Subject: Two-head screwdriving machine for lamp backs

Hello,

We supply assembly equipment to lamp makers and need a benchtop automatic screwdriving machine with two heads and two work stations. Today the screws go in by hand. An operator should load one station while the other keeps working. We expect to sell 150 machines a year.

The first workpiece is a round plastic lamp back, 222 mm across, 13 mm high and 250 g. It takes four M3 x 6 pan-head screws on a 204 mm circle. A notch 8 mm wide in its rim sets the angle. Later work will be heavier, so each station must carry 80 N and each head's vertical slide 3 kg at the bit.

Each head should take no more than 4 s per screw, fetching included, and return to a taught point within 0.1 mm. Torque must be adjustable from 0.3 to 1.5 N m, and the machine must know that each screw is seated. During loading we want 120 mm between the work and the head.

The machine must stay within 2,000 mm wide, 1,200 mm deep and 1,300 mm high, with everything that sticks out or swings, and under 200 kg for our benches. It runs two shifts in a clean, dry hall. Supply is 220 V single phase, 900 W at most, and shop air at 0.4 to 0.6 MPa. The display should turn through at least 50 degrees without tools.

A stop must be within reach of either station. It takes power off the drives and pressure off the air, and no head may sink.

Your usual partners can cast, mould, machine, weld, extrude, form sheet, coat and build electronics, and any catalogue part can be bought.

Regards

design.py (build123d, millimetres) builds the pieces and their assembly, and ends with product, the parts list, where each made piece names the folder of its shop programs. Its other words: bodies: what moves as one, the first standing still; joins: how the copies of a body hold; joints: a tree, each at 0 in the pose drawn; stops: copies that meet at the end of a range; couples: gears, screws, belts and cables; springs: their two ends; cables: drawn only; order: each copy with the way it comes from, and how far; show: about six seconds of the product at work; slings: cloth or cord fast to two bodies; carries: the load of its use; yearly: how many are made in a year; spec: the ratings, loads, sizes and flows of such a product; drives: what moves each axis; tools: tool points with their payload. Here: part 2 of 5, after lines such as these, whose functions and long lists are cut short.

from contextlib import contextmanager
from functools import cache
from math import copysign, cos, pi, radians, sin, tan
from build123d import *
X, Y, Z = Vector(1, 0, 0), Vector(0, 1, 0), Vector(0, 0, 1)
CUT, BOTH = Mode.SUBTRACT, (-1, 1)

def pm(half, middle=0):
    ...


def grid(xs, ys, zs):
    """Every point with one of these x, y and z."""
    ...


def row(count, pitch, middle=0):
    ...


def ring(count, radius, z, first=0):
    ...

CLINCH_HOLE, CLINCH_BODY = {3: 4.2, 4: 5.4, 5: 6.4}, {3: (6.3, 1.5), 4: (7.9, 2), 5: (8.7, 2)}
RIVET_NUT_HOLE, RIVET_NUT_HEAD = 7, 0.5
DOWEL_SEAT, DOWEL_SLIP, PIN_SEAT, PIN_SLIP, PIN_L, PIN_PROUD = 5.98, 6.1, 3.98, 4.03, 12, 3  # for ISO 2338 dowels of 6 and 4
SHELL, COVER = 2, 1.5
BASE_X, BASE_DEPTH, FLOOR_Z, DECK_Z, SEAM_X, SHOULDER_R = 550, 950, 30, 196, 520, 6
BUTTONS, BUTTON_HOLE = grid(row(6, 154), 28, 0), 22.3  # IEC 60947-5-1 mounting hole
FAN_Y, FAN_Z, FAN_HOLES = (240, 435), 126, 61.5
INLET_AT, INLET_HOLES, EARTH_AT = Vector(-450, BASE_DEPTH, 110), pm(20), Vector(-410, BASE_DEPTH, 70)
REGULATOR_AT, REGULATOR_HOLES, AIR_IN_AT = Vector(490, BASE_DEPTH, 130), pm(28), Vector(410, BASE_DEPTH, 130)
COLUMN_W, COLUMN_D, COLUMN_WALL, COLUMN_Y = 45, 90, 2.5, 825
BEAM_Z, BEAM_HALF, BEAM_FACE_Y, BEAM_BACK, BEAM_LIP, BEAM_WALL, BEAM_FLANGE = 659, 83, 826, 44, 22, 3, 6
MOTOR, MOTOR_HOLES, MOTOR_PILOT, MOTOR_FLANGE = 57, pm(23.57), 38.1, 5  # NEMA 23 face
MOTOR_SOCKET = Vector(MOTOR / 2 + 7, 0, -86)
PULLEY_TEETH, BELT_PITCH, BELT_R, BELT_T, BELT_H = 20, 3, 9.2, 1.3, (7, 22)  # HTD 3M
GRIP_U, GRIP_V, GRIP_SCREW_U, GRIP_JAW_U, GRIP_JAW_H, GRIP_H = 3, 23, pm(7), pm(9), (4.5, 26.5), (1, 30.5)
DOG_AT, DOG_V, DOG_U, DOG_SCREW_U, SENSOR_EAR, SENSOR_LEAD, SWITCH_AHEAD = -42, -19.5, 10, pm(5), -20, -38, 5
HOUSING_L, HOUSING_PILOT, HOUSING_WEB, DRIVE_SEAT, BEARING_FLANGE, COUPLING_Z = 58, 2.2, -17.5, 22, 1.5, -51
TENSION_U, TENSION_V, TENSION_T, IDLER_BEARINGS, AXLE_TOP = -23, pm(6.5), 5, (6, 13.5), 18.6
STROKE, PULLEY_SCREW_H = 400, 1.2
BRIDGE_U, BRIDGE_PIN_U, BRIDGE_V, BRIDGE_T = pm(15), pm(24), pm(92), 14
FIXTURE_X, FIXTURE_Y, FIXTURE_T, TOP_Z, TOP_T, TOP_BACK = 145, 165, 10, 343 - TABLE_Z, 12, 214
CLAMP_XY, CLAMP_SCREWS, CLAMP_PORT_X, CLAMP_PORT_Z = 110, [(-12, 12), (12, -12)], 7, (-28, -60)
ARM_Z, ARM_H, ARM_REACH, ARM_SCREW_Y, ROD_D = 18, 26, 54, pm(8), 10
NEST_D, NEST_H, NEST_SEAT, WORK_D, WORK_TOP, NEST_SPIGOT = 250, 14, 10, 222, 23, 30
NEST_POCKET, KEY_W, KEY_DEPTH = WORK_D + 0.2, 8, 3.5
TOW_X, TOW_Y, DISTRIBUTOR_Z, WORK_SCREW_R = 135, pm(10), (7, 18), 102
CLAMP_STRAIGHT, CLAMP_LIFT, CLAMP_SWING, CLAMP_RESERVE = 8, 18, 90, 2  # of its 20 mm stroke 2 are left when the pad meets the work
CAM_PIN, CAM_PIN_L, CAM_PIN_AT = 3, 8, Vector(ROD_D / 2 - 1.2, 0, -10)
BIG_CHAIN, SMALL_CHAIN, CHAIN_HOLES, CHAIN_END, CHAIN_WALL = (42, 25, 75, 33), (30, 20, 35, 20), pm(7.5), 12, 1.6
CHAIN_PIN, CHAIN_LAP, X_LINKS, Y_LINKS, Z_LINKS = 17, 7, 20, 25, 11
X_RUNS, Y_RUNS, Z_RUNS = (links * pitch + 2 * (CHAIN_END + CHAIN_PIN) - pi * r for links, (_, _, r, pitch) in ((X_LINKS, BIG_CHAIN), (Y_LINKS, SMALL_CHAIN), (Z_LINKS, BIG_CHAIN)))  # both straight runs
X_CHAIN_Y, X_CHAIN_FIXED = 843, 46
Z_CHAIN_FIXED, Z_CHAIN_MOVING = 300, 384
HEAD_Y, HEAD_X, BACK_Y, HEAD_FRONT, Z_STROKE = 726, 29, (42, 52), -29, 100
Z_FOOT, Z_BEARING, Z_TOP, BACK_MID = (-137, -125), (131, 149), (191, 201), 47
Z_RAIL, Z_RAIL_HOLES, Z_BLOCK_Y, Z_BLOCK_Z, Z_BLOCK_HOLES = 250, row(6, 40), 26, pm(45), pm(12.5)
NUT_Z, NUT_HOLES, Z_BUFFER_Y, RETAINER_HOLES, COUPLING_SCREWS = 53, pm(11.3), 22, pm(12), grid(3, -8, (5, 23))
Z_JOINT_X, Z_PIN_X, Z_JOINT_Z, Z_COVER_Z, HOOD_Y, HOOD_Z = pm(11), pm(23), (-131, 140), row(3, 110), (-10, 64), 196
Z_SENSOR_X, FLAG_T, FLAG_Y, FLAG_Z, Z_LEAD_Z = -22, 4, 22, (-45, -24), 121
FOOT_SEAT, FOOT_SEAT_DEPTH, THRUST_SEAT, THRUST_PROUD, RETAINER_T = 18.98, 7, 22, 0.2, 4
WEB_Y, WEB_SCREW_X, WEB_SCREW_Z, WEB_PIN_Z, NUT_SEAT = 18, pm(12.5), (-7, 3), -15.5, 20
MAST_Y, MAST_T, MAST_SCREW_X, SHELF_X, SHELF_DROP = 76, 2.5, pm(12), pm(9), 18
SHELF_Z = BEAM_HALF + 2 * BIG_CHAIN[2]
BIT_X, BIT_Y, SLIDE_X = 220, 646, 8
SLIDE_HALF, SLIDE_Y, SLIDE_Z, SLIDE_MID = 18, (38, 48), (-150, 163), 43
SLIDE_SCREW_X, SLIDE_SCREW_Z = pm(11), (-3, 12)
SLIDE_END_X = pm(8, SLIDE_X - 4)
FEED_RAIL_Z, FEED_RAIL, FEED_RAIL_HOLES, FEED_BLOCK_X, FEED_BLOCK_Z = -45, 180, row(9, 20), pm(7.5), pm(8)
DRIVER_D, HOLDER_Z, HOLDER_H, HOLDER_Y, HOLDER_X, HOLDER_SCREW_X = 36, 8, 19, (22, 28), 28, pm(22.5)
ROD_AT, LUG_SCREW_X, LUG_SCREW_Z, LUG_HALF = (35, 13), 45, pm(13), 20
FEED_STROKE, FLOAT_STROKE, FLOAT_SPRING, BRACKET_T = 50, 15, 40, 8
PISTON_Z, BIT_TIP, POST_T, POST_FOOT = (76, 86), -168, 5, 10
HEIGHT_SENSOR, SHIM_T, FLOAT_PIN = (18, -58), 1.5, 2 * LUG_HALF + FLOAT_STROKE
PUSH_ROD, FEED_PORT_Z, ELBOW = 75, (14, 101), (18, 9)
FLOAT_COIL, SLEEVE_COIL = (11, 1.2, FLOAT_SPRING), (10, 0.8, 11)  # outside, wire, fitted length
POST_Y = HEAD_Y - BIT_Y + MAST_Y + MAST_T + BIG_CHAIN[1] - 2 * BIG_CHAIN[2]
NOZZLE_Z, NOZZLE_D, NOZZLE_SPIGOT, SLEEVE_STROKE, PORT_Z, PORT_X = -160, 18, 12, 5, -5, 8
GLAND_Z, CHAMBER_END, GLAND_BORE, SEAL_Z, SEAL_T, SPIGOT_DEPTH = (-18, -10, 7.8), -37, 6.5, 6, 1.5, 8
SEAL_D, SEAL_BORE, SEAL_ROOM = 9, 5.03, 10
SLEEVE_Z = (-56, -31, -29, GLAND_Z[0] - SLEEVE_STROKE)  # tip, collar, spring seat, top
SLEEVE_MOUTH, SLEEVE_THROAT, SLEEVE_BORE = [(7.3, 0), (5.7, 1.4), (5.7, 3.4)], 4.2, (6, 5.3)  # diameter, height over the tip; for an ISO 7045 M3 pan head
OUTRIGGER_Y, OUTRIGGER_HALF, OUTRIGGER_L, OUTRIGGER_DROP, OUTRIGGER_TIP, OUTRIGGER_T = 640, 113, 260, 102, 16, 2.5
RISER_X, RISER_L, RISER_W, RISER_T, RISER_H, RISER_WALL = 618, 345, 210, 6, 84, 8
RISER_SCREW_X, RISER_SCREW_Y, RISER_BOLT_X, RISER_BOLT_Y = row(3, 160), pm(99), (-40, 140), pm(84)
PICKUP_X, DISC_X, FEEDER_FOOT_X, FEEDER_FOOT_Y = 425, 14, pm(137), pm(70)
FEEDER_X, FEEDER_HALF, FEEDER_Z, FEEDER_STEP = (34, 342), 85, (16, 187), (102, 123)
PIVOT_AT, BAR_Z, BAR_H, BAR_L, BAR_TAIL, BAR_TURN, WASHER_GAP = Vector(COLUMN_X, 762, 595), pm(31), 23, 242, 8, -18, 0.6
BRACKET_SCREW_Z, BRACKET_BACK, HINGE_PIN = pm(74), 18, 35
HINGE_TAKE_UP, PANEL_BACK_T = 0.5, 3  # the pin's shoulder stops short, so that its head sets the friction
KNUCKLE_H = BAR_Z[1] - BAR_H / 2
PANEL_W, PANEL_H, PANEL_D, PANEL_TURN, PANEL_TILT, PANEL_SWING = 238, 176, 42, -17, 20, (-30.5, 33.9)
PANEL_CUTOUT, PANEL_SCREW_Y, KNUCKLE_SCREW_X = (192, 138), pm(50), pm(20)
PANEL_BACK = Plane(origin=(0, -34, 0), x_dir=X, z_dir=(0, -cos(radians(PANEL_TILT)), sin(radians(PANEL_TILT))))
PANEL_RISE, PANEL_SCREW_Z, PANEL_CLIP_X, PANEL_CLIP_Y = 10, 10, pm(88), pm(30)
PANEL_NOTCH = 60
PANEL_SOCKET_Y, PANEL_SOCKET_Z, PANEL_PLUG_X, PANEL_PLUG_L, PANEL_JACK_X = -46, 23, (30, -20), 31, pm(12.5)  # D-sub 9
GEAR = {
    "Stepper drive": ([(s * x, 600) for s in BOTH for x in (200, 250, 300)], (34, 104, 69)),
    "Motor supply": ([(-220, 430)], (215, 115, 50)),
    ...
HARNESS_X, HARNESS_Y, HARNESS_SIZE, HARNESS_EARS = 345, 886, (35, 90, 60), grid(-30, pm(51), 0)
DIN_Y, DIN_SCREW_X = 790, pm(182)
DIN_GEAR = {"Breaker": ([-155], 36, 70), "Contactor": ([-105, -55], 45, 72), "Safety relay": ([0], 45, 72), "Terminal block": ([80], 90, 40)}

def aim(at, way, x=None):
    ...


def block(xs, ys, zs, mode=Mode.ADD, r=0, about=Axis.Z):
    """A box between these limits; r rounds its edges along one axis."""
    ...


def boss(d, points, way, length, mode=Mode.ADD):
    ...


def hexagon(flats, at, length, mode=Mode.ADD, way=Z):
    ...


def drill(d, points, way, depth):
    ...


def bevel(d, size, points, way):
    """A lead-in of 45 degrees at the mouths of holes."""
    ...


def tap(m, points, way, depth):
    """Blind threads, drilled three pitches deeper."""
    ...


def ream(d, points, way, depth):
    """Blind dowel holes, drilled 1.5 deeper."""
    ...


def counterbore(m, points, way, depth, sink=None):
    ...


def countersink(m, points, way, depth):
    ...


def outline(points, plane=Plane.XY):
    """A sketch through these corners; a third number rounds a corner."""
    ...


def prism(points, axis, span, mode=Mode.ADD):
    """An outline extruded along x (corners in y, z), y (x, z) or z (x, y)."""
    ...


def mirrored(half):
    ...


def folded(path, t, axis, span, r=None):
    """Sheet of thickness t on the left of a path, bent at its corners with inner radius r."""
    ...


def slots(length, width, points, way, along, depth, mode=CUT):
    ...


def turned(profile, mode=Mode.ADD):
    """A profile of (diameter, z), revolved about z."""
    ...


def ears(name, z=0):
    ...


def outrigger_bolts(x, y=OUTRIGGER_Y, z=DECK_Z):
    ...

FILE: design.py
def make_z_bearing_block():
    with BuildPart() as housing:
        face = Z_BEARING[1] - THRUST_PROUD  # the outer rings stand proud, so that the retainer clamps them
        top = grid(0, 0, face)
        prism(mirrored([(HEAD_X, HEAD_FRONT, 2), (HEAD_X, BACK_Y[0])]), "z", (Z_BEARING[0], face))
        drill(THRUST_SEAT, top, -Z, 14 - THRUST_PROUD)
        drill(18, top, -Z, Z_BEARING[1] - Z_BEARING[0])
        bevel(THRUST_SEAT, 0.5, top, -Z)
        tap(3, grid(RETAINER_HOLES, RETAINER_HOLES, face), -Z, 8)
        tap(4, grid(0, Z_BUFFER_Y, Z_BEARING[0]), Z, 8)
        tap(4, grid(Z_JOINT_X, BACK_Y[0], Z_JOINT_Z[1]), -Y, 8)
        ream(PIN_SLIP, grid(Z_PIN_X, BACK_Y[0], Z_JOINT_Z[1]), -Y, PIN_PROUD + 1)
    return housing.part


def make_bearing_retainer():
    with BuildPart() as plate:
        block(pm(18), pm(18), (0, RETAINER_T), r=4)
        drill(18, grid(0, 0, 0), Z, RETAINER_T)
        drill(3.4, grid(RETAINER_HOLES, RETAINER_HOLES, 0), Z, RETAINER_T)
    return plate.part


def make_z_motor_plate():
    with BuildPart() as plate:
        thick = Z_TOP[1] - Z_TOP[0]
        prism(mirrored([(HEAD_X, HEAD_FRONT, 2), (HEAD_X, MAST_Y)]), "z", Z_TOP)
        drill(MOTOR_PILOT + 0.1, grid(0, 0, Z_TOP[0]), Z, thick)
        drill(4, grid(MOTOR_HOLES, MOTOR_HOLES, Z_TOP[0]), Z, thick)
        counterbore(4, grid(Z_JOINT_X, BACK_MID, Z_TOP[1]), -Z, thick)
        drill(PIN_SEAT, grid(Z_PIN_X, BACK_MID, Z_TOP[1]), -Z, thick)
        tap(4, grid(MAST_SCREW_X, MAST_Y, HOOD_Z), -Y, 8)
        for s in BOTH:
            tap(3, grid(s * HEAD_X, HOOD_Y, HOOD_Z), X * -s, 6)
    return plate.part


def z_block_screws(y):
    return grid(Z_BLOCK_HOLES, y, [z + a for z in Z_BLOCK_Z for a in Z_BLOCK_HOLES])


def make_z_carriage():
    with BuildPart() as carriage:
        block(pm(SLIDE_HALF), (WEB_Y, Z_BLOCK_Y), pm(75))
        for z in Z_BLOCK_Z:
            block((16, SLIDE_HALF), (Z_BLOCK_Y, Z_BLOCK_Y + 3), pm(20, z))  # against the guide block's datum face
        drill(PIN_SEAT, grid(WEB_SCREW_X, WEB_Y, WEB_PIN_Z), Y, Z_BLOCK_Y - WEB_Y)
        counterbore(3, z_block_screws(WEB_Y), Y, Z_BLOCK_Y - WEB_Y)
        counterbore(4, grid(WEB_SCREW_X, Z_BLOCK_Y, WEB_SCREW_Z), -Y, Z_BLOCK_Y - WEB_Y)
        tap(3, grid(-SLIDE_HALF, FLAG_Y, FLAG_Z), X, 8)
    return carriage.part


def make_nut_bracket():
    with BuildPart() as bracket:
        front = BIT_Y + SLIDE_Y[1] - HEAD_Y
        block(pm(SLIDE_HALF), (front, WEB_Y), pm(NUT_SEAT))
        drill(24.2, grid(0, 0, NUT_SEAT), -Z, 2 * NUT_SEAT)
        bevel(24.2, 0.5, grid(0, 0, NUT_SEAT), -Z)
        tap(4, grid(NUT_HOLES, NUT_HOLES, NUT_SEAT), -Z, 10)
        tap(4, grid(SLIDE_SCREW_X, front, SLIDE_SCREW_Z), Y, 8)
        tap(4, grid(WEB_SCREW_X, WEB_Y, WEB_SCREW_Z), -Y, 8)
        ream(PIN_SLIP, grid(WEB_SCREW_X, WEB_Y, WEB_PIN_Z), -Y, PIN_L + 1 - (Z_BLOCK_Y - WEB_Y))
    return bracket.part


def make_z_flag():
    with BuildPart() as flag:
        block((-FLAG_T, 0), (FLAG_Y - 6, BACK_Y[0] - 9), (FLAG_Z[0] - 6, 3), r=2, about=Axis.X)
        drill(3.4, grid(0, FLAG_Y, FLAG_Z), -X, FLAG_T)
    return flag.part


def make_z_cover():
    with BuildPart() as cover:
        side, front = HEAD_X + COVER, HEAD_FRONT - 2
        folded([(SLIDE_HALF + 1.5, front), (side, front), (side, BACK_Y[1])], COVER, "z", pm(Z_FOOT[0]))
        drill(3.6, grid(side, BACK_MID, Z_COVER_Z), -X, COVER)
    return cover.part


def z_hood(s):  # in two halves that meet behind the chain post
    with BuildPart() as hood:
        side, front = s * (HEAD_X + COVER), HEAD_FRONT - 2
        folded([(s * 0.5, front), (side, front), (side, MAST_Y + 8)][::s], COVER, "z", (1 - Z_FOOT[0], Z_TOP[1]))
        drill(3.6, grid(side, HOOD_Y, HOOD_Z), X * -s, COVER)
        slots(26, 8, grid(side, HOOD_Y[0], 178), X * -s, Z, COVER)  # for the coupling's key
    return hood.part


def make_left_hood():
    return z_hood(-1)


def make_right_hood():
    return z_hood(1)


def mast_screws(y):
    return grid(MAST_SCREW_X, y, HOOD_Z) + grid(0, y, BRIDGE_V[1])


def mast_nuts():
    return grid(SHELF_X, MAST_Y, SHELF_Z - SHELF_DROP) + grid(CHAIN_HOLES, MAST_Y, Z_CHAIN_FIXED + CHAIN_END)


def shelf_nuts():
    return grid(0, [X_CHAIN_Y - HEAD_Y + a for a in CHAIN_HOLES], -SHELL)


def make_chain_mast():
    with BuildPart() as mast:
        neck = BRIDGE_V[1] + BRIDGE_T / 2
        prism(mirrored([(9, BEAM_HALF + 2, 3), (9, neck, 3), (HEAD_X - 1, neck, 3), (HEAD_X - 1, Z_CHAIN_FIXED + 2 * CHAIN_END, 3)]), "y", (MAST_Y, MAST_Y + MAST_T))
        drill(5.2, mast_screws(MAST_Y), Y, MAST_T)
        drill(CLINCH_HOLE[4], mast_nuts(), Y, MAST_T)
    return mast.part


def make_chain_shelf():
    with BuildPart() as shelf:
        y, middle = MAST_Y + MAST_T, X_CHAIN_Y - HEAD_Y
        folded([(middle + BIG_CHAIN[0] / 2, 0), (y, 0), (y, -SHELF_DROP - 8)], SHELL, "x", pm(18))
        drill(4.5, grid(SHELF_X, y, -SHELF_DROP), Y, SHELL)
        drill(CLINCH_HOLE[4], shelf_nuts(), Z, SHELL)
    return shelf.part


# Slide, screwdriver holder and nozzle

def slide_screws(y):
    return grid([SLIDE_X + x for x in SLIDE_SCREW_X], y, [NUT_Z + z for z in SLIDE_SCREW_Z])


def make_slide_plate():
    with BuildPart() as plate:
        front, back = SLIDE_Y
        block(pm(SLIDE_HALF, SLIDE_X), SLIDE_Y, SLIDE_Z)
        counterbore(4, slide_screws(front), Y, back - front)
        drill(3, grid(0, front, [FEED_RAIL_Z + z for z in FEED_RAIL_HOLES]) + grid(HEIGHT_SENSOR[0], front, HEIGHT_SENSOR[1] + SENSOR_EAR), Y, back - front)
        tap(4, grid(SLIDE_END_X, SLIDE_MID, SLIDE_Z[0]), Z, 8)
        tap(4, grid(SLIDE_END_X, SLIDE_MID, SLIDE_Z[1]), -Z, 8)
    return plate.part


def make_sensor_shim():
    with BuildPart() as shim:
        block((SENSOR_EAR - 6, 4), pm(5), (0, SHIM_T), r=1)
        drill(3.4, grid(SENSOR_EAR, 0, 0), Z, SHIM_T)
    return shim.part


def make_driver_plate():
    with BuildPart() as plate:
        front, back = HOLDER_Y
        prism([(-HOLDER_X, -HOLDER_H / 2), (-14, -HOLDER_H / 2, 3.5), (-14, -LUG_HALF), (LUG_SCREW_X + 6, -LUG_HALF), (LUG_SCREW_X + 6, LUG_HALF),
               (-14, LUG_HALF), (-14, HOLDER_H / 2, 3.5), (-HOLDER_X, HOLDER_H / 2)], "y", HOLDER_Y)
        counterbore(3, grid(FEED_BLOCK_X, front, FEED_BLOCK_Z), Y, back - front)
        countersink(4, grid(HOLDER_SCREW_X, back, 0), -Y, back - front)
        drill(4, grid(LUG_SCREW_X, front, LUG_SCREW_Z), Y, back - front)
    return plate.part


def make_driver_saddle():
    with BuildPart() as saddle:
        block(pm(HOLDER_X), (0.5, HOLDER_Y[0]), pm(HOLDER_H / 2))
        drill(DRIVER_D, grid(0, 0, -HOLDER_H / 2), Z, HOLDER_H)
        drill(4, grid(HOLDER_SCREW_X, 0, 0), Y, HOLDER_Y[0])
    return saddle.part


def make_driver_cap():
    with BuildPart() as cap:
        prism(mirrored([(10, -23), (16.5, -16, 3.5), (HOLDER_X, -16, 1), (HOLDER_X, -0.5)]), "z", pm(HOLDER_H / 2))
        drill(DRIVER_D, grid(0, 0, -HOLDER_H / 2), Z, HOLDER_H)
        counterbore(4, grid(HOLDER_SCREW_X, -16, 0), Y, 16, 3)
    return cap.part


def make_feed_lug():
    with BuildPart() as lug:
        block((HOLDER_X + 0.5, LUG_SCREW_X + 6), (4, HOLDER_Y[0]), pm(LUG_HALF))
        drill(6.4, grid(*ROD_AT, -LUG_HALF), Z, 2 * LUG_HALF)
        counterbore(4, grid(LUG_SCREW_X, 4, LUG_SCREW_Z), Y, 18, 3.5)
    return lug.part


def make_push_rod():
    with BuildPart() as rod:
        nose = FLOAT_STROKE - FLOAT_SPRING
        turned([(0, nose), (7, nose), (8, nose + 0.5), (8, 0), (12, 0), (12, PUSH_ROD - 0.5), (11, PUSH_ROD), (0, PUSH_ROD)])
        tap(5, grid(0, 0, nose), Z, 11)
        tap(5, grid(0, 0, PUSH_ROD), -Z, 11)
    return rod.part


def make_cylinder_bracket():
    with BuildPart() as bracket:
        left, right = SLIDE_X - SLIDE_HALF, ROD_AT[0] + 12
        prism([(left, SLIDE_Y[1]), (left, 28), (20, 28, 3.5), (20, 1, 3), (right, 1, 3), (right, SLIDE_Y[1], 3)], "z", (0, BRACKET_T))
        block((20, right), (1, 24), (0, BRACKET_T / 2), CUT)  # room for the cylinder's nut
        drill(10.1, grid(*ROD_AT, 0), Z, BRACKET_T)
        drill(4.5, grid(SLIDE_END_X, SLIDE_MID, 0), Z, BRACKET_T)
    return bracket.part


def make_chain_post():
    with BuildPart() as post:
        foot, across = SLIDE_Z[1] + BRACKET_T, (SLIDE_X - SLIDE_HALF, SLIDE_X + 14)
        block(across, (POST_Y, POST_Y + POST_T), (foot, Z_CHAIN_MOVING + 2 * CHAIN_END))
        block(across, (POST_Y, SLIDE_Y[1]), (foot, foot + POST_FOOT))
        drill(4.5, grid(SLIDE_END_X, SLIDE_MID, foot), Z, POST_FOOT)
        drill(4, grid([SLIDE_X + a for a in CHAIN_HOLES], POST_Y, Z_CHAIN_MOVING + CHAIN_END), Y, POST_T)
    return post.part


def make_nozzle_bracket():
    with BuildPart() as bracket:
        left, right, thick = SLIDE_X - SLIDE_HALF, SLIDE_END_X[1] + 7, SLIDE_Z[0] - NOZZLE_Z
        prism([(left, SLIDE_Y[1]), (left, -12, 5), (10, -12, 5), (10, 22, 8), (right, 34), (right, SLIDE_Y[1])], "z", (0, thick))
        drill(NOZZLE_SPIGOT, grid(0, 0, 0), Z, SPIGOT_DEPTH)
        drill(7, grid(0, 0, 0), Z, thick)  # its lip keeps the bit's seal in
        counterbore(4, grid(SLIDE_END_X, SLIDE_MID, 0), Z, thick)
        drill(4, grid(0, -12, SPIGOT_DEPTH / 2), Y, 9)
    return bracket.part


def make_nozzle_gland():
    with BuildPart() as gland:
        spigot, (low, shoulder, top) = NOZZLE_SPIGOT - 0.04, GLAND_Z
        turned([(GLAND_BORE, low), (10.6, low), (12, low + 0.7), (12, shoulder - 2), (10.5, shoulder - 2), (10.5, shoulder), (NOZZLE_D, shoulder), (NOZZLE_D, 0),
                (spigot, 0), (spigot, top - 0.3), (spigot - 0.6, top), (SEAL_ROOM, top), (SEAL_ROOM, SEAL_Z), (GLAND_BORE, SEAL_Z)])
        for s in BOTH:
            block((s * PORT_X, s * NOZZLE_D), pm(NOZZLE_D), (shoulder, 0), CUT)
        drill(5, grid(PORT_X, 0, PORT_Z), -X, 7)
    return gland.part


def make_bit_seal():
    """A gap seal that floats with the bit; the vacuum draws it onto the gland."""
    with BuildPart() as seal:
        turned([(SEAL_BORE, 0), (SEAL_D, 0), (SEAL_D, SEAL_T), (SEAL_BORE, SEAL_T)])
    return seal.part


def make_nozzle_chamber():
    with BuildPart() as chamber:
        end, top, floor = CHAMBER_END, GLAND_Z[1], SLEEVE_Z[1]
        turned([(8, end), (NOZZLE_D - 3, end), (NOZZLE_D, end + 1.5), (NOZZLE_D, top), (12, top), (12, top - 10), (11, top - 10), (11, floor), (8, floor)])
    return chamber.part


def make_suction_sleeve():
    with BuildPart() as sleeve:
        tip, collar, seat, top = SLEEVE_Z
        inside = [(d, tip + z) for d, z in (*SLEEVE_MOUTH, (SLEEVE_THROAT, SLEEVE_MOUTH[-1][1]), (SLEEVE_THROAT, SLEEVE_BORE[1] - 0.3), SLEEVE_BORE)]
        turned([(7.75, tip), (7.95, tip + 0.3), (7.95, collar), (10.6, collar), (10.6, seat), (7.95, seat), (7.95, top), (SLEEVE_BORE[0], top), *inside[::-1]])
    return sleeve.part


def coil(outer, wire, length):
    with BuildPart() as spring:
        turned([(outer - 2 * wire, 0), (outer, 0), (outer, length), (outer - 2 * wire, length)])
    return spring.part


def make_sleeve_spring():
    return coil(*SLEEVE_COIL)


def make_float_spring():
    return coil(*FLOAT_COIL)


# Feeder stands

def outrigger_nuts():
    return grid([RISER_X - BASE_X + x for x in RISER_BOLT_X], RISER_BOLT_Y, -OUTRIGGER_T)


def make_outrigger():
    with BuildPart() as bracket:
        t, half = OUTRIGGER_T, OUTRIGGER_HALF
        folded([(OUTRIGGER_L, -OUTRIGGER_TIP), (OUTRIGGER_L, 0), (0, 0), (0, -OUTRIGGER_DROP)], t, "y", pm(half - 2 * t))
        folded([(half, -OUTRIGGER_DROP), (half, 0), (-half, 0), (-half, -OUTRIGGER_DROP)], t, "x", (2 * t, OUTRIGGER_L - 2 * t))
        for s in BOTH:
            gusset = (s * half, s * (half - t))
            prism([(2 * t, -OUTRIGGER_DROP), (OUTRIGGER_L, -OUTRIGGER_DROP), (OUTRIGGER_L, -OUTRIGGER_TIP)], "y", gusset, CUT)
            block((0, 2 * t), gusset, (-OUTRIGGER_DROP, -4 * t))  # heel that bears on the base
        drill(9, outrigger_bolts(0, 0, 0), X, t)
        drill(CLINCH_HOLE[5], outrigger_nuts(), Z, t)
    return bracket.part


def make_riser_sole():
    with BuildPart() as plate:
        block(pm(RISER_L / 2), pm(RISER_W / 2), (0, RISER_T), r=1)
        block(pm(RISER_L / 2 - 25), pm(68), (0, RISER_T), CUT, 10)
        slots(16, 6, grid(RISER_BOLT_X, RISER_BOLT_Y, 0), Z, Y, RISER_T)
        countersink(4, grid(RISER_SCREW_X, RISER_SCREW_Y, 0), Z, RISER_T)
    return plate.part


def make_riser_wall():
    with BuildPart() as wall:
        block(pm(RISER_L / 2), pm(RISER_WALL / 2), (RISER_T, RISER_H - RISER_T))
        tap(4, grid(RISER_SCREW_X, 0, RISER_T), Z, 8)
        tap(4, grid(RISER_SCREW_X, 0, RISER_H - RISER_T), -Z, 8)
    return wall.part


def feeder_feet(z):
    return grid(FEEDER_FOOT_X, [BIT_Y - OUTRIGGER_Y + y for y in FEEDER_FOOT_Y], z)


def make_riser_top():
    with BuildPart() as plate:
        block(pm(RISER_L / 2), pm(RISER_W / 2), (-RISER_T, 0), r=1)
        countersink(4, grid(RISER_SCREW_X, RISER_SCREW_Y, 0), -Z, RISER_T)
        drill(5.5, feeder_feet(0), -Z, RISER_T)
    return plate.part


# Touch panel and its arm

def make_arm_bracket():
    with BuildPart() as bracket:
        gap = BAR_H + WASHER_GAP
        top = KNUCKLE_H + HINGE_PIN + HINGE_TAKE_UP
        with BuildSketch(Plane.XZ.offset(-BRACKET_BACK)):
            SlotOverall(170, 40, rotation=90)
        extrude(amount=5)
        block(pm(9), (-9, BRACKET_BACK), pm(top), r=4, about=Axis.Y)
        for s in BOTH:
            block(pm(9), (-9, BRACKET_BACK - 5), (s * KNUCKLE_H, s * (KNUCKLE_H + gap)), CUT)
            drill(8.1, grid(0, 0, s * top), Z * -s, top - KNUCKLE_H - gap)
            tap(6, grid(0, 0, s * KNUCKLE_H), Z * -s, 13)
        drill(5.5, grid(0, BRACKET_BACK, BRACKET_SCREW_Z), -Y, 5)
    return bracket.part


def make_arm_bar():
    with BuildPart() as bar:
        slots(BAR_L + BAR_TAIL + 14, 14, grid((BAR_L - BAR_TAIL) / 2, 0, -BAR_H / 2), Z, X, BAR_H, Mode.ADD)
        drill(8.1, grid(0, 0, -BAR_H / 2), Z, BAR_H)
        drill(6.6, grid(BAR_L, 0, -BAR_H / 2), Z, BAR_H)
    return bar.part


def make_knuckle():
    with BuildPart() as knuckle:
        lean = KNUCKLE_H * tan(radians(PANEL_TILT))
        prism([(PANEL_BACK.origin.Y - lean, -KNUCKLE_H), (9, -KNUCKLE_H), (9, KNUCKLE_H), (PANEL_BACK.origin.Y + lean, KNUCKLE_H)], "x", pm(KNUCKLE_SCREW_X[1] + 7))
        for s in BOTH:
            tap(6, grid(0, 0, s * KNUCKLE_H), Z * -s, 12)
        tap(5, [PANEL_BACK.from_local_coords((x, 0, 0)) for x in KNUCKLE_SCREW_X], -PANEL_BACK.z_dir, 10)
    return knuckle.part


def make_panel_housing():
    with BuildPart() as housing:
        w, h = PANEL_W / 2, PANEL_H / 2
        folded([(w, 0), (w, PANEL_D), (-w, PANEL_D), (-w, 0)], COVER, "y", pm(h - 2 * COVER))
        folded([(h, 0), (h, PANEL_D), (-h, PANEL_D), (-h, 0)], COVER, "x", pm(w - 2 * COVER))
        block(pm(PANEL_CUTOUT[0] / 2), pm(PANEL_CUTOUT[1] / 2), (PANEL_D - COVER, PANEL_D), CUT, 1)
        block(pm(PANEL_NOTCH), (-h - 5, 6 - h), (0, PANEL_D), CUT, 2)  # for the plugs
        drill(3.6, grid(-w, PANEL_SCREW_Y, PANEL_SCREW_Z), X, PANEL_W)
    return housing.part


def make_panel_back():
    with BuildPart() as back:
        w = PANEL_W / 2 - COVER
        folded([(-w, 18), (-w, 0), (w, 0), (w, 18)], PANEL_BACK_T, "y", pm(PANEL_H / 2 - 2.5))
        drill(3, grid(-w, PANEL_SCREW_Y, PANEL_SCREW_Z), X, PANEL_W)
        drill(5.5, grid(KNUCKLE_SCREW_X, -PANEL_RISE, 0), Z, PANEL_BACK_T)
        block(pm(PANEL_NOTCH), (-PANEL_H, PANEL_SOCKET_Y), (0, PANEL_BACK_T), CUT, 5)
    return back.part


# Bought: fasteners

HEADS = {"Cap screw": {3: (5.5, 3, 2.5), 4: (7, 4, 3), 5: (8.5, 5, 4), 6: (10, 6, 5), 8: (13, 8, 6)},
         "Button screw": {3: (5.7, 1.65, 2), 4: (7.6, 2.2, 2.5), 5: (9.5, 2.75, 3)},
         "Countersunk screw": {3: (6.72, 0, 2), 4: (8.96, 0, 2.5), 5: (11.2, 0, 3)}}
STANDARDS = {"Cap screw": "ISO4762", "Button screw": "ISO7380", "Countersunk screw": "ISO10642", "Set screw": "ISO4026"}


def make_screw(kind, m, length):
    with BuildPart() as screw:
        d, h, key = HEADS[kind][m] if kind in HEADS else (m, 0, m / 2)
        head = {"Cap screw": [(m, 0), (d, 0), (d, 0.9 * h), (d - 0.2 * h, h)], "Button screw": [(m, 0), (d, 0), (d, 0.15 * h), (0.85 * d, 0.5 * h), (0.45 * d, h)],
                "Countersunk screw": [(m, (m - d) / 2), (d, 0)], "Set screw": [(m, 0)]}[kind]
        turned([(0, -length), (0.8 * m, -length), (m, 0.1 * m - length), *head, (0, h)])
        hexagon(key, (0, 0, h), -0.4 * m, CUT)
    return screw.part


def tube_part(bore, outer, low, high):
    with BuildPart() as tube:
        turned([(bore, low), (outer, low), (outer, high), (bore, high)])
    return tube.part


def nut_part(m, flats, height):
    with BuildPart() as nut:
        hexagon(flats, (0, 0, 0), height)
        drill(m, grid(0, 0, 0), Z, height)
    return nut.part


def clinch_part(m):
    with BuildPart() as nut:
        body, height = CLINCH_BODY[m]
        turned([(m, -0.9), (CLINCH_HOLE[m], -0.9), (CLINCH_HOLE[m], 0), (body, 0), (body, height), (m, height)])
    return nut.part


def rivet_nut_part(wall):
    """As set, with its bulge behind the wall."""
    with BuildPart() as nut:
        d, head = RIVET_NUT_HOLE, RIVET_NUT_HEAD
        turned([(5, -11), (d, -11), (d, -wall - 1.5), (d + 2, -wall - 1), (d + 2, -wall), (d, -wall), (d, -head), (d + 2 * head, 0), (5.6, 0), (5.6, -5), (5, -5)])
    return nut.part


def make_lock_nut():
    with BuildPart() as nut:
        hexagon(7, (0, 0, 0), 3.2)
        turned([(0, 3.2), (6.6, 3.2), (6.6, 4.5), (5.6, 5), (0, 5)])
        drill(4, grid(0, 0, 0), Z, 5)
    return nut.part


def make_cable_gland():
    with BuildPart() as gland:
        turned([(0, -8), (20, -8), (20, 7), (23, 7), (23, 20, 4), (0, 20)])
        hexagon(24, (0, 0, 0), 4)
        hexagon(24, (0, 0, 7), 8)
        drill(13, grid(0, 0, -8), Z, 28)
    return gland.part


def spacer_part(m, flats, height, stud):
    with BuildPart() as spacer:
        hexagon(flats, (0, 0, 0), height)
        boss(m, grid(0, 0, 0), -Z, stud)
        drill(m, grid(0, 0, height), -Z, 2 * m)
    return spacer.part


def plug_part(hole):
    with BuildPart() as plug:
        turned([(0, 0), (hole - 1.6, 0), (hole - 1.6, -6), (hole - 0.6, -6), (hole + 0.7, -COLUMN_WALL - 0.1), (hole - 0.1, -COLUMN_WALL - 0.1),
                (hole - 0.1, 0), (hole + 2.5, 0), (hole + 1, 0.8), (0, 0.8)])
    return plug.part


def grommet_part(wall):
    with BuildPart() as grommet:
        turned([(15, -wall - 2), (20, -wall - 2), (22, -wall), (20, -wall), (20, 0), (25, 0), (24, 2), (15, 2)])
    return grommet.part


def bush_part(hole, wall):
    with BuildPart() as bush:
        turned([(hole - 2, -wall), (hole - 0.4, -wall), (hole + 0.4, 0.6 - wall), (hole + 0.4, 0), (hole + 1.6, 0), (hole + 0.6, 1), (hole - 2, 1)])  # 0.4 tight
    return bush.part


def make_earth_lug():
    with BuildPart() as lug:
        slots(24, 8, grid(0, 0, 0), Z, X, 1, Mode.ADD)
        boss(4.5, grid(pm(9), 0, 1), Z, 6)
        drill(4.3, grid(0, 0, 0), Z, 1)
    return lug.part


def dowel_part(d, length):
    with BuildPart() as pin:
        turned([(0, 0), (0.8 * d, 0), (d, 0.1 * d), (d, length - 0.1 * d), (0.8 * d, length), (0, length)])
    return pin.part


def sems_part(m, length):
    """A cap screw with its captive washer, which stands on z = 0."""
    with BuildPart() as screw:
        d, h, key = HEADS["Cap screw"][m]
        turned([(0, 1.6 - length), (0.8 * m, 1.6 - length), (m, 1.6 - length + 0.1 * m), (m, 0), (2 * m, 0), (2 * m, 1.6), (d, 1.6), (d, 1.6 + h), (0, 1.6 + h)])
        hexagon(key, (0, 0, 1.6 + h), -0.4 * m, CUT)
    return screw.part


def make_cable_tie():
    with BuildPart() as tie:
        left, right, front, back = SLIDE_X - SLIDE_HALF, SLIDE_X + 14, POST_Y - 5.5, POST_Y + POST_T
        block((left - 1, right + 1), (front - 1, back + 1), pm(1.8), r=1)
        block((left, right), (front, back), pm(1.8), CUT)
        block((right, right + 5), (front - 1, front + 4), pm(2.5), r=0.5)
    return tie.part


def shoulder_part(d, length, m, stud, head, h):
    with BuildPart() as screw:
        turned([(0, -length - stud), (m, -length - stud), (m, -length), (d, -length), (d, 0), (head, 0), (head, h), (0, h)])
        hexagon(d / 2, (0, 0, h), -0.4 * d, CUT)
    return screw.part


def make_levelling_foot():
    with BuildPart() as foot:
        turned([(0, 0), (44, 0), (44, 7), (30, 12), (12, 12), (12, 55), (0, 55)])
        hexagon(17, (0, 0, 12), 5)
    return foot.part


# Bought: guides and drives

def rail_part(length, holes, width, height, m, seat):
    with BuildPart() as rail:
        w = width / 2
        prism(mirrored([(w, 0), (w, 0.45 * height), (w - 1, 0.55 * height), (w - 1, 0.7 * height), (w, 0.8 * height), (w, height)]), "x", pm(length / 2))
        drill(m + 0.5, grid(holes, 0, 0), Z, height)
        drill(1.5 * m + 1.5, grid(holes, 0, seat), Z, height)
    return rail.part


def bearing_ring_part(race, seat, width, flange):
    outer = seat > race
    with BuildPart() as bearing:
        face = race + 0.06 * outer
        lip = [(flange, width), (flange, width - BEARING_FLANGE), (seat, width - BEARING_FLANGE)] if outer and flange else [(seat, width)]
        turned([(seat, 0), (face, 0), (face, width), *lip])
        with Locations(Z * width / 2):
            Torus(race / 2, 0.1 * width + 0.03 * outer, mode=CUT if outer else Mode.ADD)
    return bearing.part


def guide_part(length, width, low, high, rail, m, holes, depth):
    with BuildPart() as guide:
        w, h = rail[0] / 2 + 0.03, rail[1]
        block(pm(0.35 * length), pm(width / 2), (low, high))
        block(pm(length / 2), pm(width / 2 - 0.5), (low, high - 0.6))
        prism(mirrored([(w, 0), (w, 0.45 * h), (w - 1, 0.55 * h), (w - 1, 0.7 * h), (w, 0.8 * h), (w, h + 0.03)]), "x", pm(length / 2), CUT)
        drill(m, grid(*holes, high), -Z, depth)
    return guide.part


def motor_part(length, seams):
    """The face lies on z = 0 and the body below it; the corners are relieved for the screws."""
    with BuildPart() as motor:
        half = MOTOR / 2
        block(pm(half), pm(half), (-length, 0), r=3)
        for x in BOTH:
            for y in BOTH:
                block((x * 18.5, x * 40), (y * 18.5, y * 40), (-length, -MOTOR_FLANGE), CUT, 4)
            for z in seams:
                block((x * (half - 0.5), x * half), pm(half), pm(0.4, z), CUT)
                block(pm(half), (x * (half - 0.5), x * half), pm(0.4, z), CUT)
        boss(MOTOR_PILOT, grid(0, 0, 0), Z, 1.6)
        boss(15, [MOTOR_SOCKET], -X, MOTOR_SOCKET.X - half)  # keyed socket for power and encoder
        drill(4.5, grid(MOTOR_HOLES, MOTOR_HOLES, 0), -Z, MOTOR_FLANGE)
        drill(8.06, grid(0, 0, 1.6), -Z, 61.65)
    return motor.part

def make_motor_shaft():
    with BuildPart() as shaft:
        turned([(0, -60), (8, -60), (8, 20.5), (7, 21), (0, 21)])
        block((3.5, 5), pm(4), (2, 21), CUT)
    return shaft.part


def toothed(bore, hub):
    with BuildPart() as pulley:
        low, high = BELT_H[0] - 0.5, BELT_H[1] + 0.5
        boss(2 * BELT_R, grid(0, 0, low), Z, high - low)
        drill(2, ring(PULLEY_TEETH, BELT_R - 0.2, low, 9), Z, high - low)
        boss(24, grid(0, 0, (low - 1, high)), Z, 1)
        if hub:
            boss(18, grid(0, 0, low - 1), -Z, hub)
            for way in (X, Y):
                drill(4, [way * 3 + Z * PULLEY_SCREW_H], way, 6)
            drill(bore, grid(0, 0, high + 1), -Z, 30)
        else:
            drill(bore - 2, grid(0, 0, 0), Z, 30)
            drill(bore, grid(0, 0, IDLER_BEARINGS[0] + 5), -Z, 10)
            drill(bore, grid(0, 0, IDLER_BEARINGS[1]), Z, 15)
    return pulley.part


def belt_part(span):
    with BuildPart() as belt:
        for r, mode in ((BELT_R + BELT_T, Mode.ADD), (BELT_R, CUT)):
            slots(span + 2 * r, 2 * r, grid(span / 2, 0, BELT_H[0]), Z, X, BELT_H[1] - BELT_H[0], mode)
    return belt.part


def make_belt_plate():
    with BuildPart() as plate:
        block(pm(13), (BELT_R - 4, BELT_R), GRIP_H)
        drill(2, grid(row(8, BELT_PITCH), BELT_R - 0.2, BELT_H[0]), Z, BELT_H[1] - BELT_H[0])
        drill(3.4, grid(GRIP_JAW_U, BELT_R, GRIP_JAW_H), -Y, 4)
    return plate.part


def make_proximity_sensor():
    with BuildPart() as sensor:
        block((-15, 4), pm(4), (0, 8))
        block((SENSOR_EAR - 6, -15), pm(4), (0, 2))
        slots(7.2, 3.2, grid(SENSOR_EAR, 0, 0), Z, X, 2)
    return sensor.part


def pad_part(d, height, m=4):
    with BuildPart() as pad:
        turned([(0, -1.5 * m), (m, -1.5 * m), (m, 0), (d, 0), (d, height, 0.8), (0, height)])
    return pad.part


def make_ball_screw():
    with BuildPart() as screw:
        foot, seat = Z_FOOT[1], Z_BEARING[1] - 14
        turned([(0, foot - 7), (5, foot - 7), (6, foot - 6.5), (6, foot), (9, foot), (9, foot + 3), (12, foot + 3), (12, seat - 6), (11, seat - 6), (11, seat),
                (8, seat), (8, seat + 25), (6, seat + 26), (6, seat + 41), (0, seat + 41)])
    return screw.part


def make_ball_nut():
    with BuildPart() as nut:
        turned([(12.06, -38), (24, -38), (24, 0), (40, 0), (40, 8), (12.06, 8)])
        for s in BOTH:
            block(pm(25), (s * 15, s * 25), (0, 8), CUT)
        drill(4.5, grid(NUT_HOLES, NUT_HOLES, 0), Z, 8)
    return nut.part


def make_bearing_locknut():
    with BuildPart() as nut:
        boss(12, grid(0, 0, 0), Z, 4.5)
        hexagon(13, (0, 0, 4.5), 4.5)
        drill(8, grid(0, 0, 0), Z, 9)
    return nut.part


def coupling_part(bore):
    with BuildPart() as coupling:
        turned([(bore, 0), (25, 0), (25, 10), (20, 10), (20, 18), (25, 18), (25, 28), (bore, 28)])
        drill(8, grid(0, 0, 14), Z, 14)
        for z in (0, 18):
            block(pm(0.5), (-13, 0), (z, z + 10), CUT)
        drill(6, COUPLING_SCREWS, X, 10)
        drill(3.4, COUPLING_SCREWS, -X, 3)
        drill(3, COUPLING_SCREWS, -X, 15)
    return coupling.part


def chain_part(size, first, second, sides):
    """A drag chain bent about y; its runs reach from the bend along -x, below and above. sides: the face at each end that its bracket lies on (1 outer, -1 inner)."""
    width, thick, r, pitch = size
    inside = width / 2 - CHAIN_WALL
    with BuildPart() as chain:
        for t, w, mode in ((thick / 2, width / 2, Mode.ADD), (thick / 2 - CHAIN_WALL, inside, CUT)):
            with BuildSketch(Plane.XZ):
                with BuildLine():
                    Polyline((0, -r + t), (-first, -r + t), (-first, -r - t), (0, -r - t))
                    Polyline((0, r - t), (-second, r - t), (-second, r + t), (0, r + t))
                    for radius in pm(t, r):
                        ThreePointArc((0, -radius), (radius, 0), (0, radius))
                make_face()
            extrude(amount=w, both=True, mode=mode)
        count = round(pi * r / pitch)
        turns = [Z.rotate(Axis.Y, 180 * (k + 0.5) / count) for k in range(count)]
        joints = [Plane(origin=out * r, x_dir=Y, z_dir=out) for out in turns]
        joints += [Plane(origin=(-pitch * (k + 0.5), 0, s * r), x_dir=Y, z_dir=Z * s) for s, run in zip(BOTH, (first, second)) for k in range(int((run - CHAIN_END - CHAIN_PIN - CHAIN_LAP) / pitch))]
        with Locations(*joints):
            with Locations((0, 0, -thick / 2)):
                Box(width - 6, 0.45 * pitch, 8, mode=CUT)  # windows between the cross bars
                Box(width, 2.5, 0.5 * thick, mode=CUT)
            with Locations((0, 0, thick / 2)):
                Box(width, 1.5, 0.5 * thick, mode=CUT)  # seams between the links
            with Locations(*[aim((x, 0, 0), X) for x in pm(width / 2)]):
                Cylinder(0.15 * thick, 2, mode=CUT)  # pivots
        for s, run, side in zip(BOTH, (first, second), sides):
            pin, heights = CHAIN_END + CHAIN_PIN - run, pm(thick / 2, s * r)
            block((-run, pin + 2 * CHAIN_LAP), pm(inside), (s * r, s * (r - side * thick)), CUT)
            block((-run, pin - CHAIN_LAP), pm(width / 2), heights, CUT)
            for y in BOTH:
                block((-run, pin + CHAIN_LAP), (y * inside, y * width), heights, CUT)
                block((pin - CHAIN_LAP, pin + CHAIN_LAP + 3), (y * inside, y * (inside - 1.4)), heights)
                boss(6, grid(pin, y * inside, s * r), Y * y, 0.7)
    return chain.part


def x_chain_runs(head):
    """The lower and the upper run, with the head this far from the beam's middle."""
    return pm((X_CHAIN_FIXED + CHAIN_END - head) / 2, X_RUNS / 2)


def chain_bracket_part(size):
    """The chain's end link snaps between its cheeks."""
    half, heights = size[0] / 2, pm(size[1] / 2)
    with BuildPart() as bracket:
        block((-CHAIN_END, CHAIN_PIN - CHAIN_LAP - 0.2), pm(half), (heights[0], heights[0] + CHAIN_WALL))
        for y in BOTH:
            block((-CHAIN_END, CHAIN_PIN + CHAIN_LAP - 0.2), (y * (half - 1.5), y * half), heights)
        drill(6.1, grid(CHAIN_PIN, -half, 0), Y, size[0])
        drill(4.5, grid(0, CHAIN_HOLES, 0), -Z, size[1])
    return bracket.part


# Bought: screwdriver and pneumatics

def make_screwdriver_case():
    with BuildPart() as case:
        turned([(0, -46), (DRIVER_D, -46, 3), (DRIVER_D, 66), (0, 66)])
        for z, w, d, r in ((62, 34, 34, 16.5), (86, 44, 41, 12), (143, 44, 41, 12), (154, 34, 32, 12)):
            with BuildSketch(Plane.XY.offset(z)):
                RectangleRounded(w, d, r)
        loft(ruled=True)
        block((-16, -11), pm(6), (150, 162), r=3, about=Axis.X)  # hanging eye
        drill(4, grid(-16, 0, 158), X, 5)
        drill(5, grid(22, 0, (95, 135)), -X, 2)
    return case.part


def make_screwdriver_nose():
    with BuildPart() as nose:
        turned([(12.06, -90), (19, -90), (25, -84), (25, -62), (29, -59), (29, -46), (0, -46), (0, -59.95), (12.06, -59.95)])
        drill(3, ring(12, 13.2, -83), Z, 19)
    return nose.part


def make_screwdriver_spindle():
    with BuildPart() as spindle:
        turned([(0, -60), (12, -60), (12, -94), (5, -94), (5, BIT_TIP + 13.2), (3.5, BIT_TIP + 12.5), (3.5, BIT_TIP + 2.5), (1, BIT_TIP), (0, BIT_TIP)])  # with its necked 5 mm round-shank bit
    return spindle.part


def make_screwdriver_lever():
    with BuildPart() as lever:
        prism([(-22, 102), (-25, 100), (-27, 70), (-25, 40), (-22, 40), (-23, 70), (-22, 88)], "y", pm(7))
    return lever.part


def tile_part(w, h, t, r=1):
    with BuildPart() as tile:
        block(pm(w / 2), pm(h / 2), (0, t), r=r)
    return tile.part


def make_cord_sleeve():
    with BuildPart() as sleeve:
        turned([(0, 0), (17, 0), (17, 6), (13, 8), (11, 50), (0, 50)])
    return sleeve.part


def make_feed_cylinder():
    with BuildPart() as barrel:
        low, high = PISTON_Z[0] - FEED_STROKE, PISTON_Z[1]
        turned([(5.06, -BRACKET_T), (10, -BRACKET_T), (10, 0), (17.5, 0), (17.5, 130), (0, 130), (0, high), (15.06, high), (15.06, low), (5.06, low)])
        for span in ((0, 24), (92, 130)):
            block(pm(9.5), pm(9.5), span, r=3)
        drill(5.06, grid(0, 0, 0), Z, 25)
        drill(5, grid(9.5, 0, FEED_PORT_Z), -X, 5)
    return barrel.part


def make_feed_piston():
    with BuildPart() as piston:
        end = HOLDER_Z + LUG_HALF + FLOAT_SPRING + PUSH_ROD - SLIDE_Z[1] - BRACKET_T
        turned([(0, end - 9), (5, end - 9), (5, PISTON_Z[0]), (15, PISTON_Z[0]), (15, PISTON_Z[1]), (0, PISTON_Z[1])])
        hexagon(8, (0, 0, end), 4)
    return piston.part


def make_swing_cylinder():
    with BuildPart() as body:
        block(pm(17), pm(17), (-75, 0), r=3)
        for s in BOTH:
            for y in pm(6):
                block((s * 15, s * 17), pm(1.5, y), (-75, 0), CUT)  # switch grooves
        boss(16, grid(0, 0, 0), Z, TOP_T + 2)
        turned([(0, -66 - CLAMP_RESERVE), (20.06, -66 - CLAMP_RESERVE), (20.06, -56 + CLAMP_LIFT), (ROD_D + 0.06, -56 + CLAMP_LIFT), (ROD_D + 0.06, 20), (0, 20)], CUT)
        drill(4, [(*p, 0) for p in CLAMP_SCREWS], -Z, 10)
        drill(5, grid(CLAMP_PORT_X, -17, CLAMP_PORT_Z), Y, 5)
        drill(CAM_PIN, [CAM_PIN_AT], X, CAM_PIN_L)
    return body.part


def make_swing_pin():
    with BuildPart() as pin:
        boss(CAM_PIN, [CAM_PIN_AT], X, CAM_PIN_L)
    return pin.part


def make_swing_piston():
    """It only slides; the rod turns in it."""
    with BuildPart() as piston:
        turned([(ROD_D + 0.06, -66), (20, -66), (20, -56), (7.04, -56), (7.04, -63), (ROD_D + 0.06, -63)])
    return piston.part


def make_swing_rod():
    with BuildPart() as rod:
        top = TOP_T + ARM_Z + ARM_H
        turned([(0, -66), (ROD_D, -66), (ROD_D, -63), (7, -63), (7, -56), (ROD_D, -56), (ROD_D, top - 0.5), (ROD_D - 1, top), (0, top)])
        # The guide groove runs straight, then winds through the swing
        knee, rise, deep = CAM_PIN_AT.Z - CLAMP_STRAIGHT, CLAMP_LIFT - CLAMP_STRAIGHT, pm(1.8, ROD_D / 2)
        block(deep, pm(CAM_PIN / 2 + 0.03), (knee, CAM_PIN_AT.Z + CLAMP_RESERVE + CAM_PIN), CUT)
        section = outline([(deep[0], -2), (deep[1], -2.2), (deep[1], 2.2), (deep[0], 2)], Plane.XY.offset(knee + 1).rotated((0, 0, CLAMP_SWING / rise)))
        add(Solid.extrude_linear_with_rotation(section.face(), Z * (knee + 1), Z * -(rise + 3), CLAMP_SWING * (rise + 3) / rise), mode=CUT)
    return rod.part


def elbow_part(needle):
    """The M5 stud points down, the tube leaves along x."""
    with BuildPart() as elbow:
        turned([(0, -3.5), (5, -3.5), (5, 0), (8, 0), (8, 3), (10.5, 3), (10.5, 15), (0, 15)])
        boss(10, grid(0, 0, ELBOW[1]), X, ELBOW[0])
        if needle:
            drill(3, grid(0, 0, 15), -Z, 5)
    return elbow.part


def make_throttle_knob():
    with BuildPart() as knob:
        turned([(0, 10), (3, 10), (3, 15), (7, 15), (7, 18), (3, 18), (3, 23), (6.5, 23), (6.5, 28), (0, 28)])
    return knob.part


def make_vacuum_filter():
    with BuildPart() as body:
        turned([(0, -20), (10, -20), (10, -16), (14, -15), (14, 15), (10, 16), (10, 20), (0, 20)])
    return body.part


def make_air_distributor():
    with BuildPart() as body:
        block(pm(12), pm(30), (0, 26))
        block(pm(12), pm(42), (0, 2))
        drill(4.5, grid(0, pm(36), 0), Z, 2)
        boss(9, grid(-18, pm(12), DISTRIBUTOR_Z), X, 36)
    return body.part


def make_filter_regulator():
    with BuildPart() as body:
        block(pm(35), (0, 2), pm(12))
        block(pm(20), (2, 44), pm(20), r=4)
        boss(34, grid(0, 24, -20), -Z, 65)
        boss(28, grid(0, 24, 20), Z, 38)
        boss(36, grid(0, 44, 0), Y, 16)
        drill(4.5, grid(REGULATOR_HOLES, 0, 0), Y, 2)
    return body.part


# Bought: feeder, from its pickup point on the riser's top

def make_feeder_case():
    with BuildPart() as case:
        (nose, tail), (low, top), (step, ledge), half, seam = FEEDER_X, FEEDER_Z, FEEDER_STEP, FEEDER_HALF, 229
        prism([(nose, low), (tail, low), (tail, top, 2), (step, top, 2), (step, ledge), (nose, ledge, 2)], "y", pm(half))
        prism([(nose + 2, low + 3), (tail - 2, low + 3), (tail - 2, top - 2), (step + 2, top - 2), (step + 2, ledge - 2), (nose + 2, ledge - 2)], "y", pm(half - 2), CUT)
        block(pm(1, seam), pm(half - 1), (low + 1, top - 1))  # hopper wall
        block((step + 14, seam - 30), pm(half - 16), (top - 3, top), CUT)
        block((nose - 1, step + 3), pm(6), (ledge - 25, ledge + 6), CUT)
        for z in row(7, 22, 107):
            prism([(half, z + 5), (half, z - 4), (half + 4, z - 4), (half + 3.5, z + 1, 3)], "x", (280, 326))  # louvres
        for s in BOTH:
            block(pm(0.4, seam), (s * (half - 0.5), s * half), FEEDER_Z, CUT)
            boss(6, [(x, s * half, z) for x, z in ((seam - 4, 97), (262, 180), (336, 180), (260, 25), (336, 25), (190, 23), (60, 23))], Y * s, 1.5)
        boss(6, grid(tail, pm(half - 10), (25, 178)), X, 1.5)
        slots(14, 4, grid(step, pm(13), 140), X, Z, 2)
        for y in (-19, -31):  # windows beside the rail
            block((step, step + 2), pm(4.5, y), (ledge + 1, ledge + 12), CUT)
    return case.part


def make_feeder_lid():
    with BuildPart() as lid:
        block((108, 207), pm(FEEDER_HALF - 5), (FEEDER_Z[1], FEEDER_Z[1] + 10), r=4)
        block((122, 193), pm(FEEDER_HALF - 25), (FEEDER_Z[1] + 9, FEEDER_Z[1] + 10), CUT, 3)
    return lid.part


def make_feeder_track():
    """Vibrating rail with its head guide, drive, lifting blade, brush and the escapement's table."""
    with BuildPart() as track:
        floor, level = FEEDER_Z[0] + 3, FEEDER_STEP[1] - 5
        block((FEEDER_X[0] - 2, 200), pm(5), (level - 20, level))
        block((FEEDER_X[0] - 2, 200), pm(1.6), (level - 14, level), CUT)
        block((40, 100), pm(4), (level + 3, level + 9))
        block((60, 76), (2, 5), (level, level + 3))
        boss(9, grid(68, 0, level + 9), Z, 6)
        block((50, 95), pm(22), (floor, level - 20))  # vibrator
        prism([(130, floor), (210, floor), (210, 112), (130, 104)], "y", (5, 9))  # lifting blade
        boss(24, grid(118, -12, level + 11), Y, 24)  # brush
        block((-14, FEEDER_X[0]), pm(28), (level - 14, level - 6))
        prism([(FEEDER_X[0], level - 14), (6, level - 14), (6, level - 34), (FEEDER_X[0], level - 54)], "y", pm(18))
        for s in BOTH:
            block((-14, 2), (s * 20, s * 28), (level - 6, level + 2))  # screw-ready light barrier
        drill(6.06, grid(DISC_X, 0, level - 6), -Z, 20)
    return track.part


def make_feeder_disc():
    with BuildPart() as disc:
        turned([(0, -25.95), (6, -25.95), (6, -5.95), (34, -5.95), (34, 0), (0, 0)])
        for p in ring(4, DISC_X + 2, 0):
            slots(7.2, 3.2, [p], -Z, p, 6)
    return disc.part


def make_feeder_cup():
    with BuildPart() as cup:
        turned([(5, 0), (19, 0), (19, 8), (0, 8), (0, 7.5), (5, 7.5)])
    return cup.part


def make_feeder_inlet():
    with BuildPart() as inlet:
        block(pm(15), (-15, 48), (0, 3), r=3)
        block(pm(11), pm(8), (3, 24), r=3)
        boss(12, grid(0, 0, 24), Z, 20)
    return inlet.part


def make_round_plug():
    with BuildPart() as plug:
        turned([(0, 0), (18, 0), (18, 8), (14, 8), (14, 22), (10, 24), (10, 30), (0, 30)])
    return plug.part


# Bought: controls

def make_button_body():
    with BuildPart() as body:
        turned([(0, -22), (22, -22), (22, 1.5), (29.5, 1.5), (29.5, 9), (27, 11), (23, 11), (23, 8), (0, 8)])
    return body.part


def make_button_cap():
    with BuildPart() as cap:
        turned([(0, 8), (22.5, 8), (22.5, 13, 1.5), (0, 13)])
    return cap.part


def make_mushroom():
    with BuildPart() as cap:
        turned([(0, 8), (22.5, 8), (22.5, 17), (40, 19), (40, 29, 4), (26, 31), (24, 30), (22, 31), (0, 31)])
    return cap.part


def make_legend_holder():
    with BuildPart() as holder:
        prism(mirrored([(17, -17, 16.5), (17, 36, 2)]), "z", (0, 1.5))
        drill(BUTTON_HOLE, grid(0, 0, 0), Z, 1.5)
        block(pm(14), (17, 32), (1, 1.5), CUT, 1)
    return holder.part


def make_contact_block():
    with BuildPart() as contacts:
        boss(30, grid(0, 0, 0), -Z, 8)
        block(pm(18), pm(14), (-44, -8), r=2)
        drill(22, grid(0, 0, 0), -Z, 22)
    return contacts.part


def make_fan():
    with BuildPart() as fan:
        block(pm(35), pm(35), (0, 15), r=4)
        drill(66, grid(0, 0, 0), Z, 15)
        boss(30, grid(0, 0, 1), Z, 14)
        for way in (X, Y):
            slots(69, 3, grid(0, 0, 13), Z, way, 2, Mode.ADD)
        with PolarLocations(22, 7):
            with Locations(Pos(0, 0, 6.5) * Rot(35, 0, 0)):
                Box(18, 12, 1)
        drill(4.3, grid(pm(FAN_HOLES / 2), pm(FAN_HOLES / 2), 0), Z, 15)
    return fan.part


def make_fan_guard():
    with BuildPart() as guard:
        corners = grid(pm(FAN_HOLES / 2), pm(FAN_HOLES / 2), 0)
        for d in (16, 32, 48, 64):
            turned([(d - 1.6, 1.4), (d + 1.6, 1.4), (d + 1.6, 3), (d - 1.6, 3)])
        for way in (X + Y, X - Y):
            slots(84, 2, grid(0, 0, 0), Z, way, 1.6, Mode.ADD)
        boss(8, corners, Z, 1.6)
        drill(4.5, corners, Z, 1.6)
    return guard.part


def make_mains_inlet():
    with BuildPart() as inlet:
        block(pm(24), (0, 2), pm(27), r=3, about=Axis.Y)
        block(pm(13.7), (-26, 0), pm(23.7), r=1, about=Axis.Y)
        block(pm(12), (-14, 2), (-21, -5), CUT)  # IEC 60320 C14
        block(pm(10), (2, 6), (7, 20))
        drill(3.4, grid(INLET_HOLES, 0, 0), Y, 2)
    return inlet.part


def panel_jacks(z):
    return grid([x + a for x in PANEL_PLUG_X for a in PANEL_JACK_X], PANEL_SOCKET_Y, PANEL_SOCKET_Z + z)


def make_touch_panel():
    with BuildPart() as panel:
        block(pm(100), pm(73), (0, 6), r=5)
        block(pm(PANEL_CUTOUT[0] / 2 - 0.5), pm(PANEL_CUTOUT[1] / 2 - 0.5), (-28, 0), r=2)
        block(pm(77), pm(43), (5, 6), CUT, 1)
        drill(3, grid(PANEL_CLIP_X, PANEL_CLIP_Y, -28), Z, 6)
        block(pm(PANEL_NOTCH - 4), (-PANEL_H, PANEL_SOCKET_Y), (-28, -9), CUT)  # bay for the plugs
        for x in PANEL_PLUG_X:
            prism([(x + a, PANEL_SOCKET_Z - PANEL_D + b) for a, b in mirrored([(7.6, -4.1), (8.6, 4.1)])], "y", (PANEL_SOCKET_Y, PANEL_SOCKET_Y + 6), CUT)
        drill(3, panel_jacks(-PANEL_D), Y, 6)
    return panel.part


def make_panel_plug():
    """Its keyed nose points along y, and its lead leaves to the back."""
    with BuildPart() as plug:
        block(pm(16), (-PANEL_PLUG_L, 0), pm(7.5), r=1, about=Axis.Y)
        prism(mirrored([(7.5, -4), (8.5, 4)]), "y", (0, 5.5))
        drill(3.4, grid(PANEL_JACK_X, 0, 0), -Y, PANEL_PLUG_L)
    return plug.part


def make_panel_clip():
    with BuildPart() as clip:
        prism([(-5, -30), (19, -30), (19, -COVER), (16, -COVER), (16, -28), (-5, -28)], "y", pm(6))
        drill(3.4, grid(0, 0, -30), Z, 2)
    return clip.part


def gear_part(name):
    """A cased unit with a mounting ear at each end and a row of terminals or ports on top."""
    with BuildPart() as unit:
        length, width, height = GEAR[name][1]
        block(pm(length / 2), pm(width / 2), (0, height - 8), r=1.5)
        block(pm(8), pm(width / 2 + 12), (0, 2))
        drill(4.5, ears(name), Z, 2)
        along, count = (X, int(length / 16)) if length > width else (Y, int(width / 16))
        with Locations(*[along * a + Z * (height - 4) for a in row(count, 16)]):
            Box(14, 14, 8)
    return unit.part


def make_harness_socket():
    """Its face lies on x = 0; the two latches hook over the plug's flange."""
    with BuildPart() as socket:
        depth, length, height = HARNESS_SIZE
        block((-depth, 0), pm(length / 2), (0, height))
        block(pm(5, HARNESS_EARS[0].X), pm(length / 2 + 12), (0, 2))
        prism(mirrored([(35.2, 8.8), (38.2, height - 8.8)]), "x", (-10, 0), CUT)
        drill(4.5, HARNESS_EARS, Z, 2)
        for s in BOTH:
            prism([(x, s * (length / 2 + y)) for x, y in ((-12, 0), (-9, 0), (-9, 0.3), (4, 0.3), (4, -0.5), (5, -0.5), (8, 0.6), (8, 1.6), (-12, 1.6))], "z", pm(10, height / 2))
    return socket.part


def make_harness_plug():
    with BuildPart() as plug:
        depth, length, height = HARNESS_SIZE
        block((0, 4), pm(length / 2), (2, height - 2))
        block((4, depth), pm(length / 2 - 2), (4, height - 4), r=4, about=Axis.X)
        prism(mirrored([(35, 9), (38, height - 9)]), "x", (-9, 0))
    return plug.part


def make_din_rail():  # EN 60715
    with BuildPart() as rail:
        prism(mirrored([(13.5, 0), (13.5, 6.5), (17.5, 6.5), (17.5, 7.5), (12.5, 7.5), (12.5, 1)]), "x", pm(DIN_SCREW_X[1] + 8))
        drill(4.5, grid(DIN_SCREW_X, 0, 0), Z, 1)
    return rail.part


def din_part(name):
    with BuildPart() as module:
        _, width, height = DIN_GEAR[name]
        prism(mirrored([(40, 4), (40, 0.7 * height), (22, 0.7 * height), (22, height)]), "x", pm(width / 2))
        prism(mirrored([(16.9, 4), (16.9, 6.5), (17.5, 6.5), (17.5, 7.5)]), "x", pm(width / 2), CUT)
        drill(5, grid(row(int(width / 9), 9), pm(31), 0.7 * height), -Z, 3)
    return module.part


def make_workpiece():
    with BuildPart() as lamp:
        turned([(0, NEST_SEAT), (WORK_D, NEST_SEAT), (WORK_D, WORK_TOP, 2), (WORK_D - 36, WORK_TOP), (WORK_D - 44, WORK_TOP - 4), (0, WORK_TOP - 4)])
        drill(2.5, ring(4, WORK_SCREW_R, WORK_TOP), -Z, 8)
        bevel(2.5, 0.45, ring(4, WORK_SCREW_R, WORK_TOP), -Z)
        notch = KEY_W / 2 + 0.05
        prism(mirrored([(notch + 1, NEST_SEAT), (notch, NEST_SEAT + 1.5), (notch, NEST_H + 1)]), "y", (-WORK_D / 2, KEY_DEPTH + 0.5 - WORK_D / 2), CUT)  # its cable notch
    return lamp.part


# Parts list

WHITE, ALUMINIUM, BLACK, STEEL, ZINC = "#e8e7e0 paint", "aluminium", "#1c1c20 plastic", "stainless steel", "zinc steel"
shapes, pieces = {}, {}
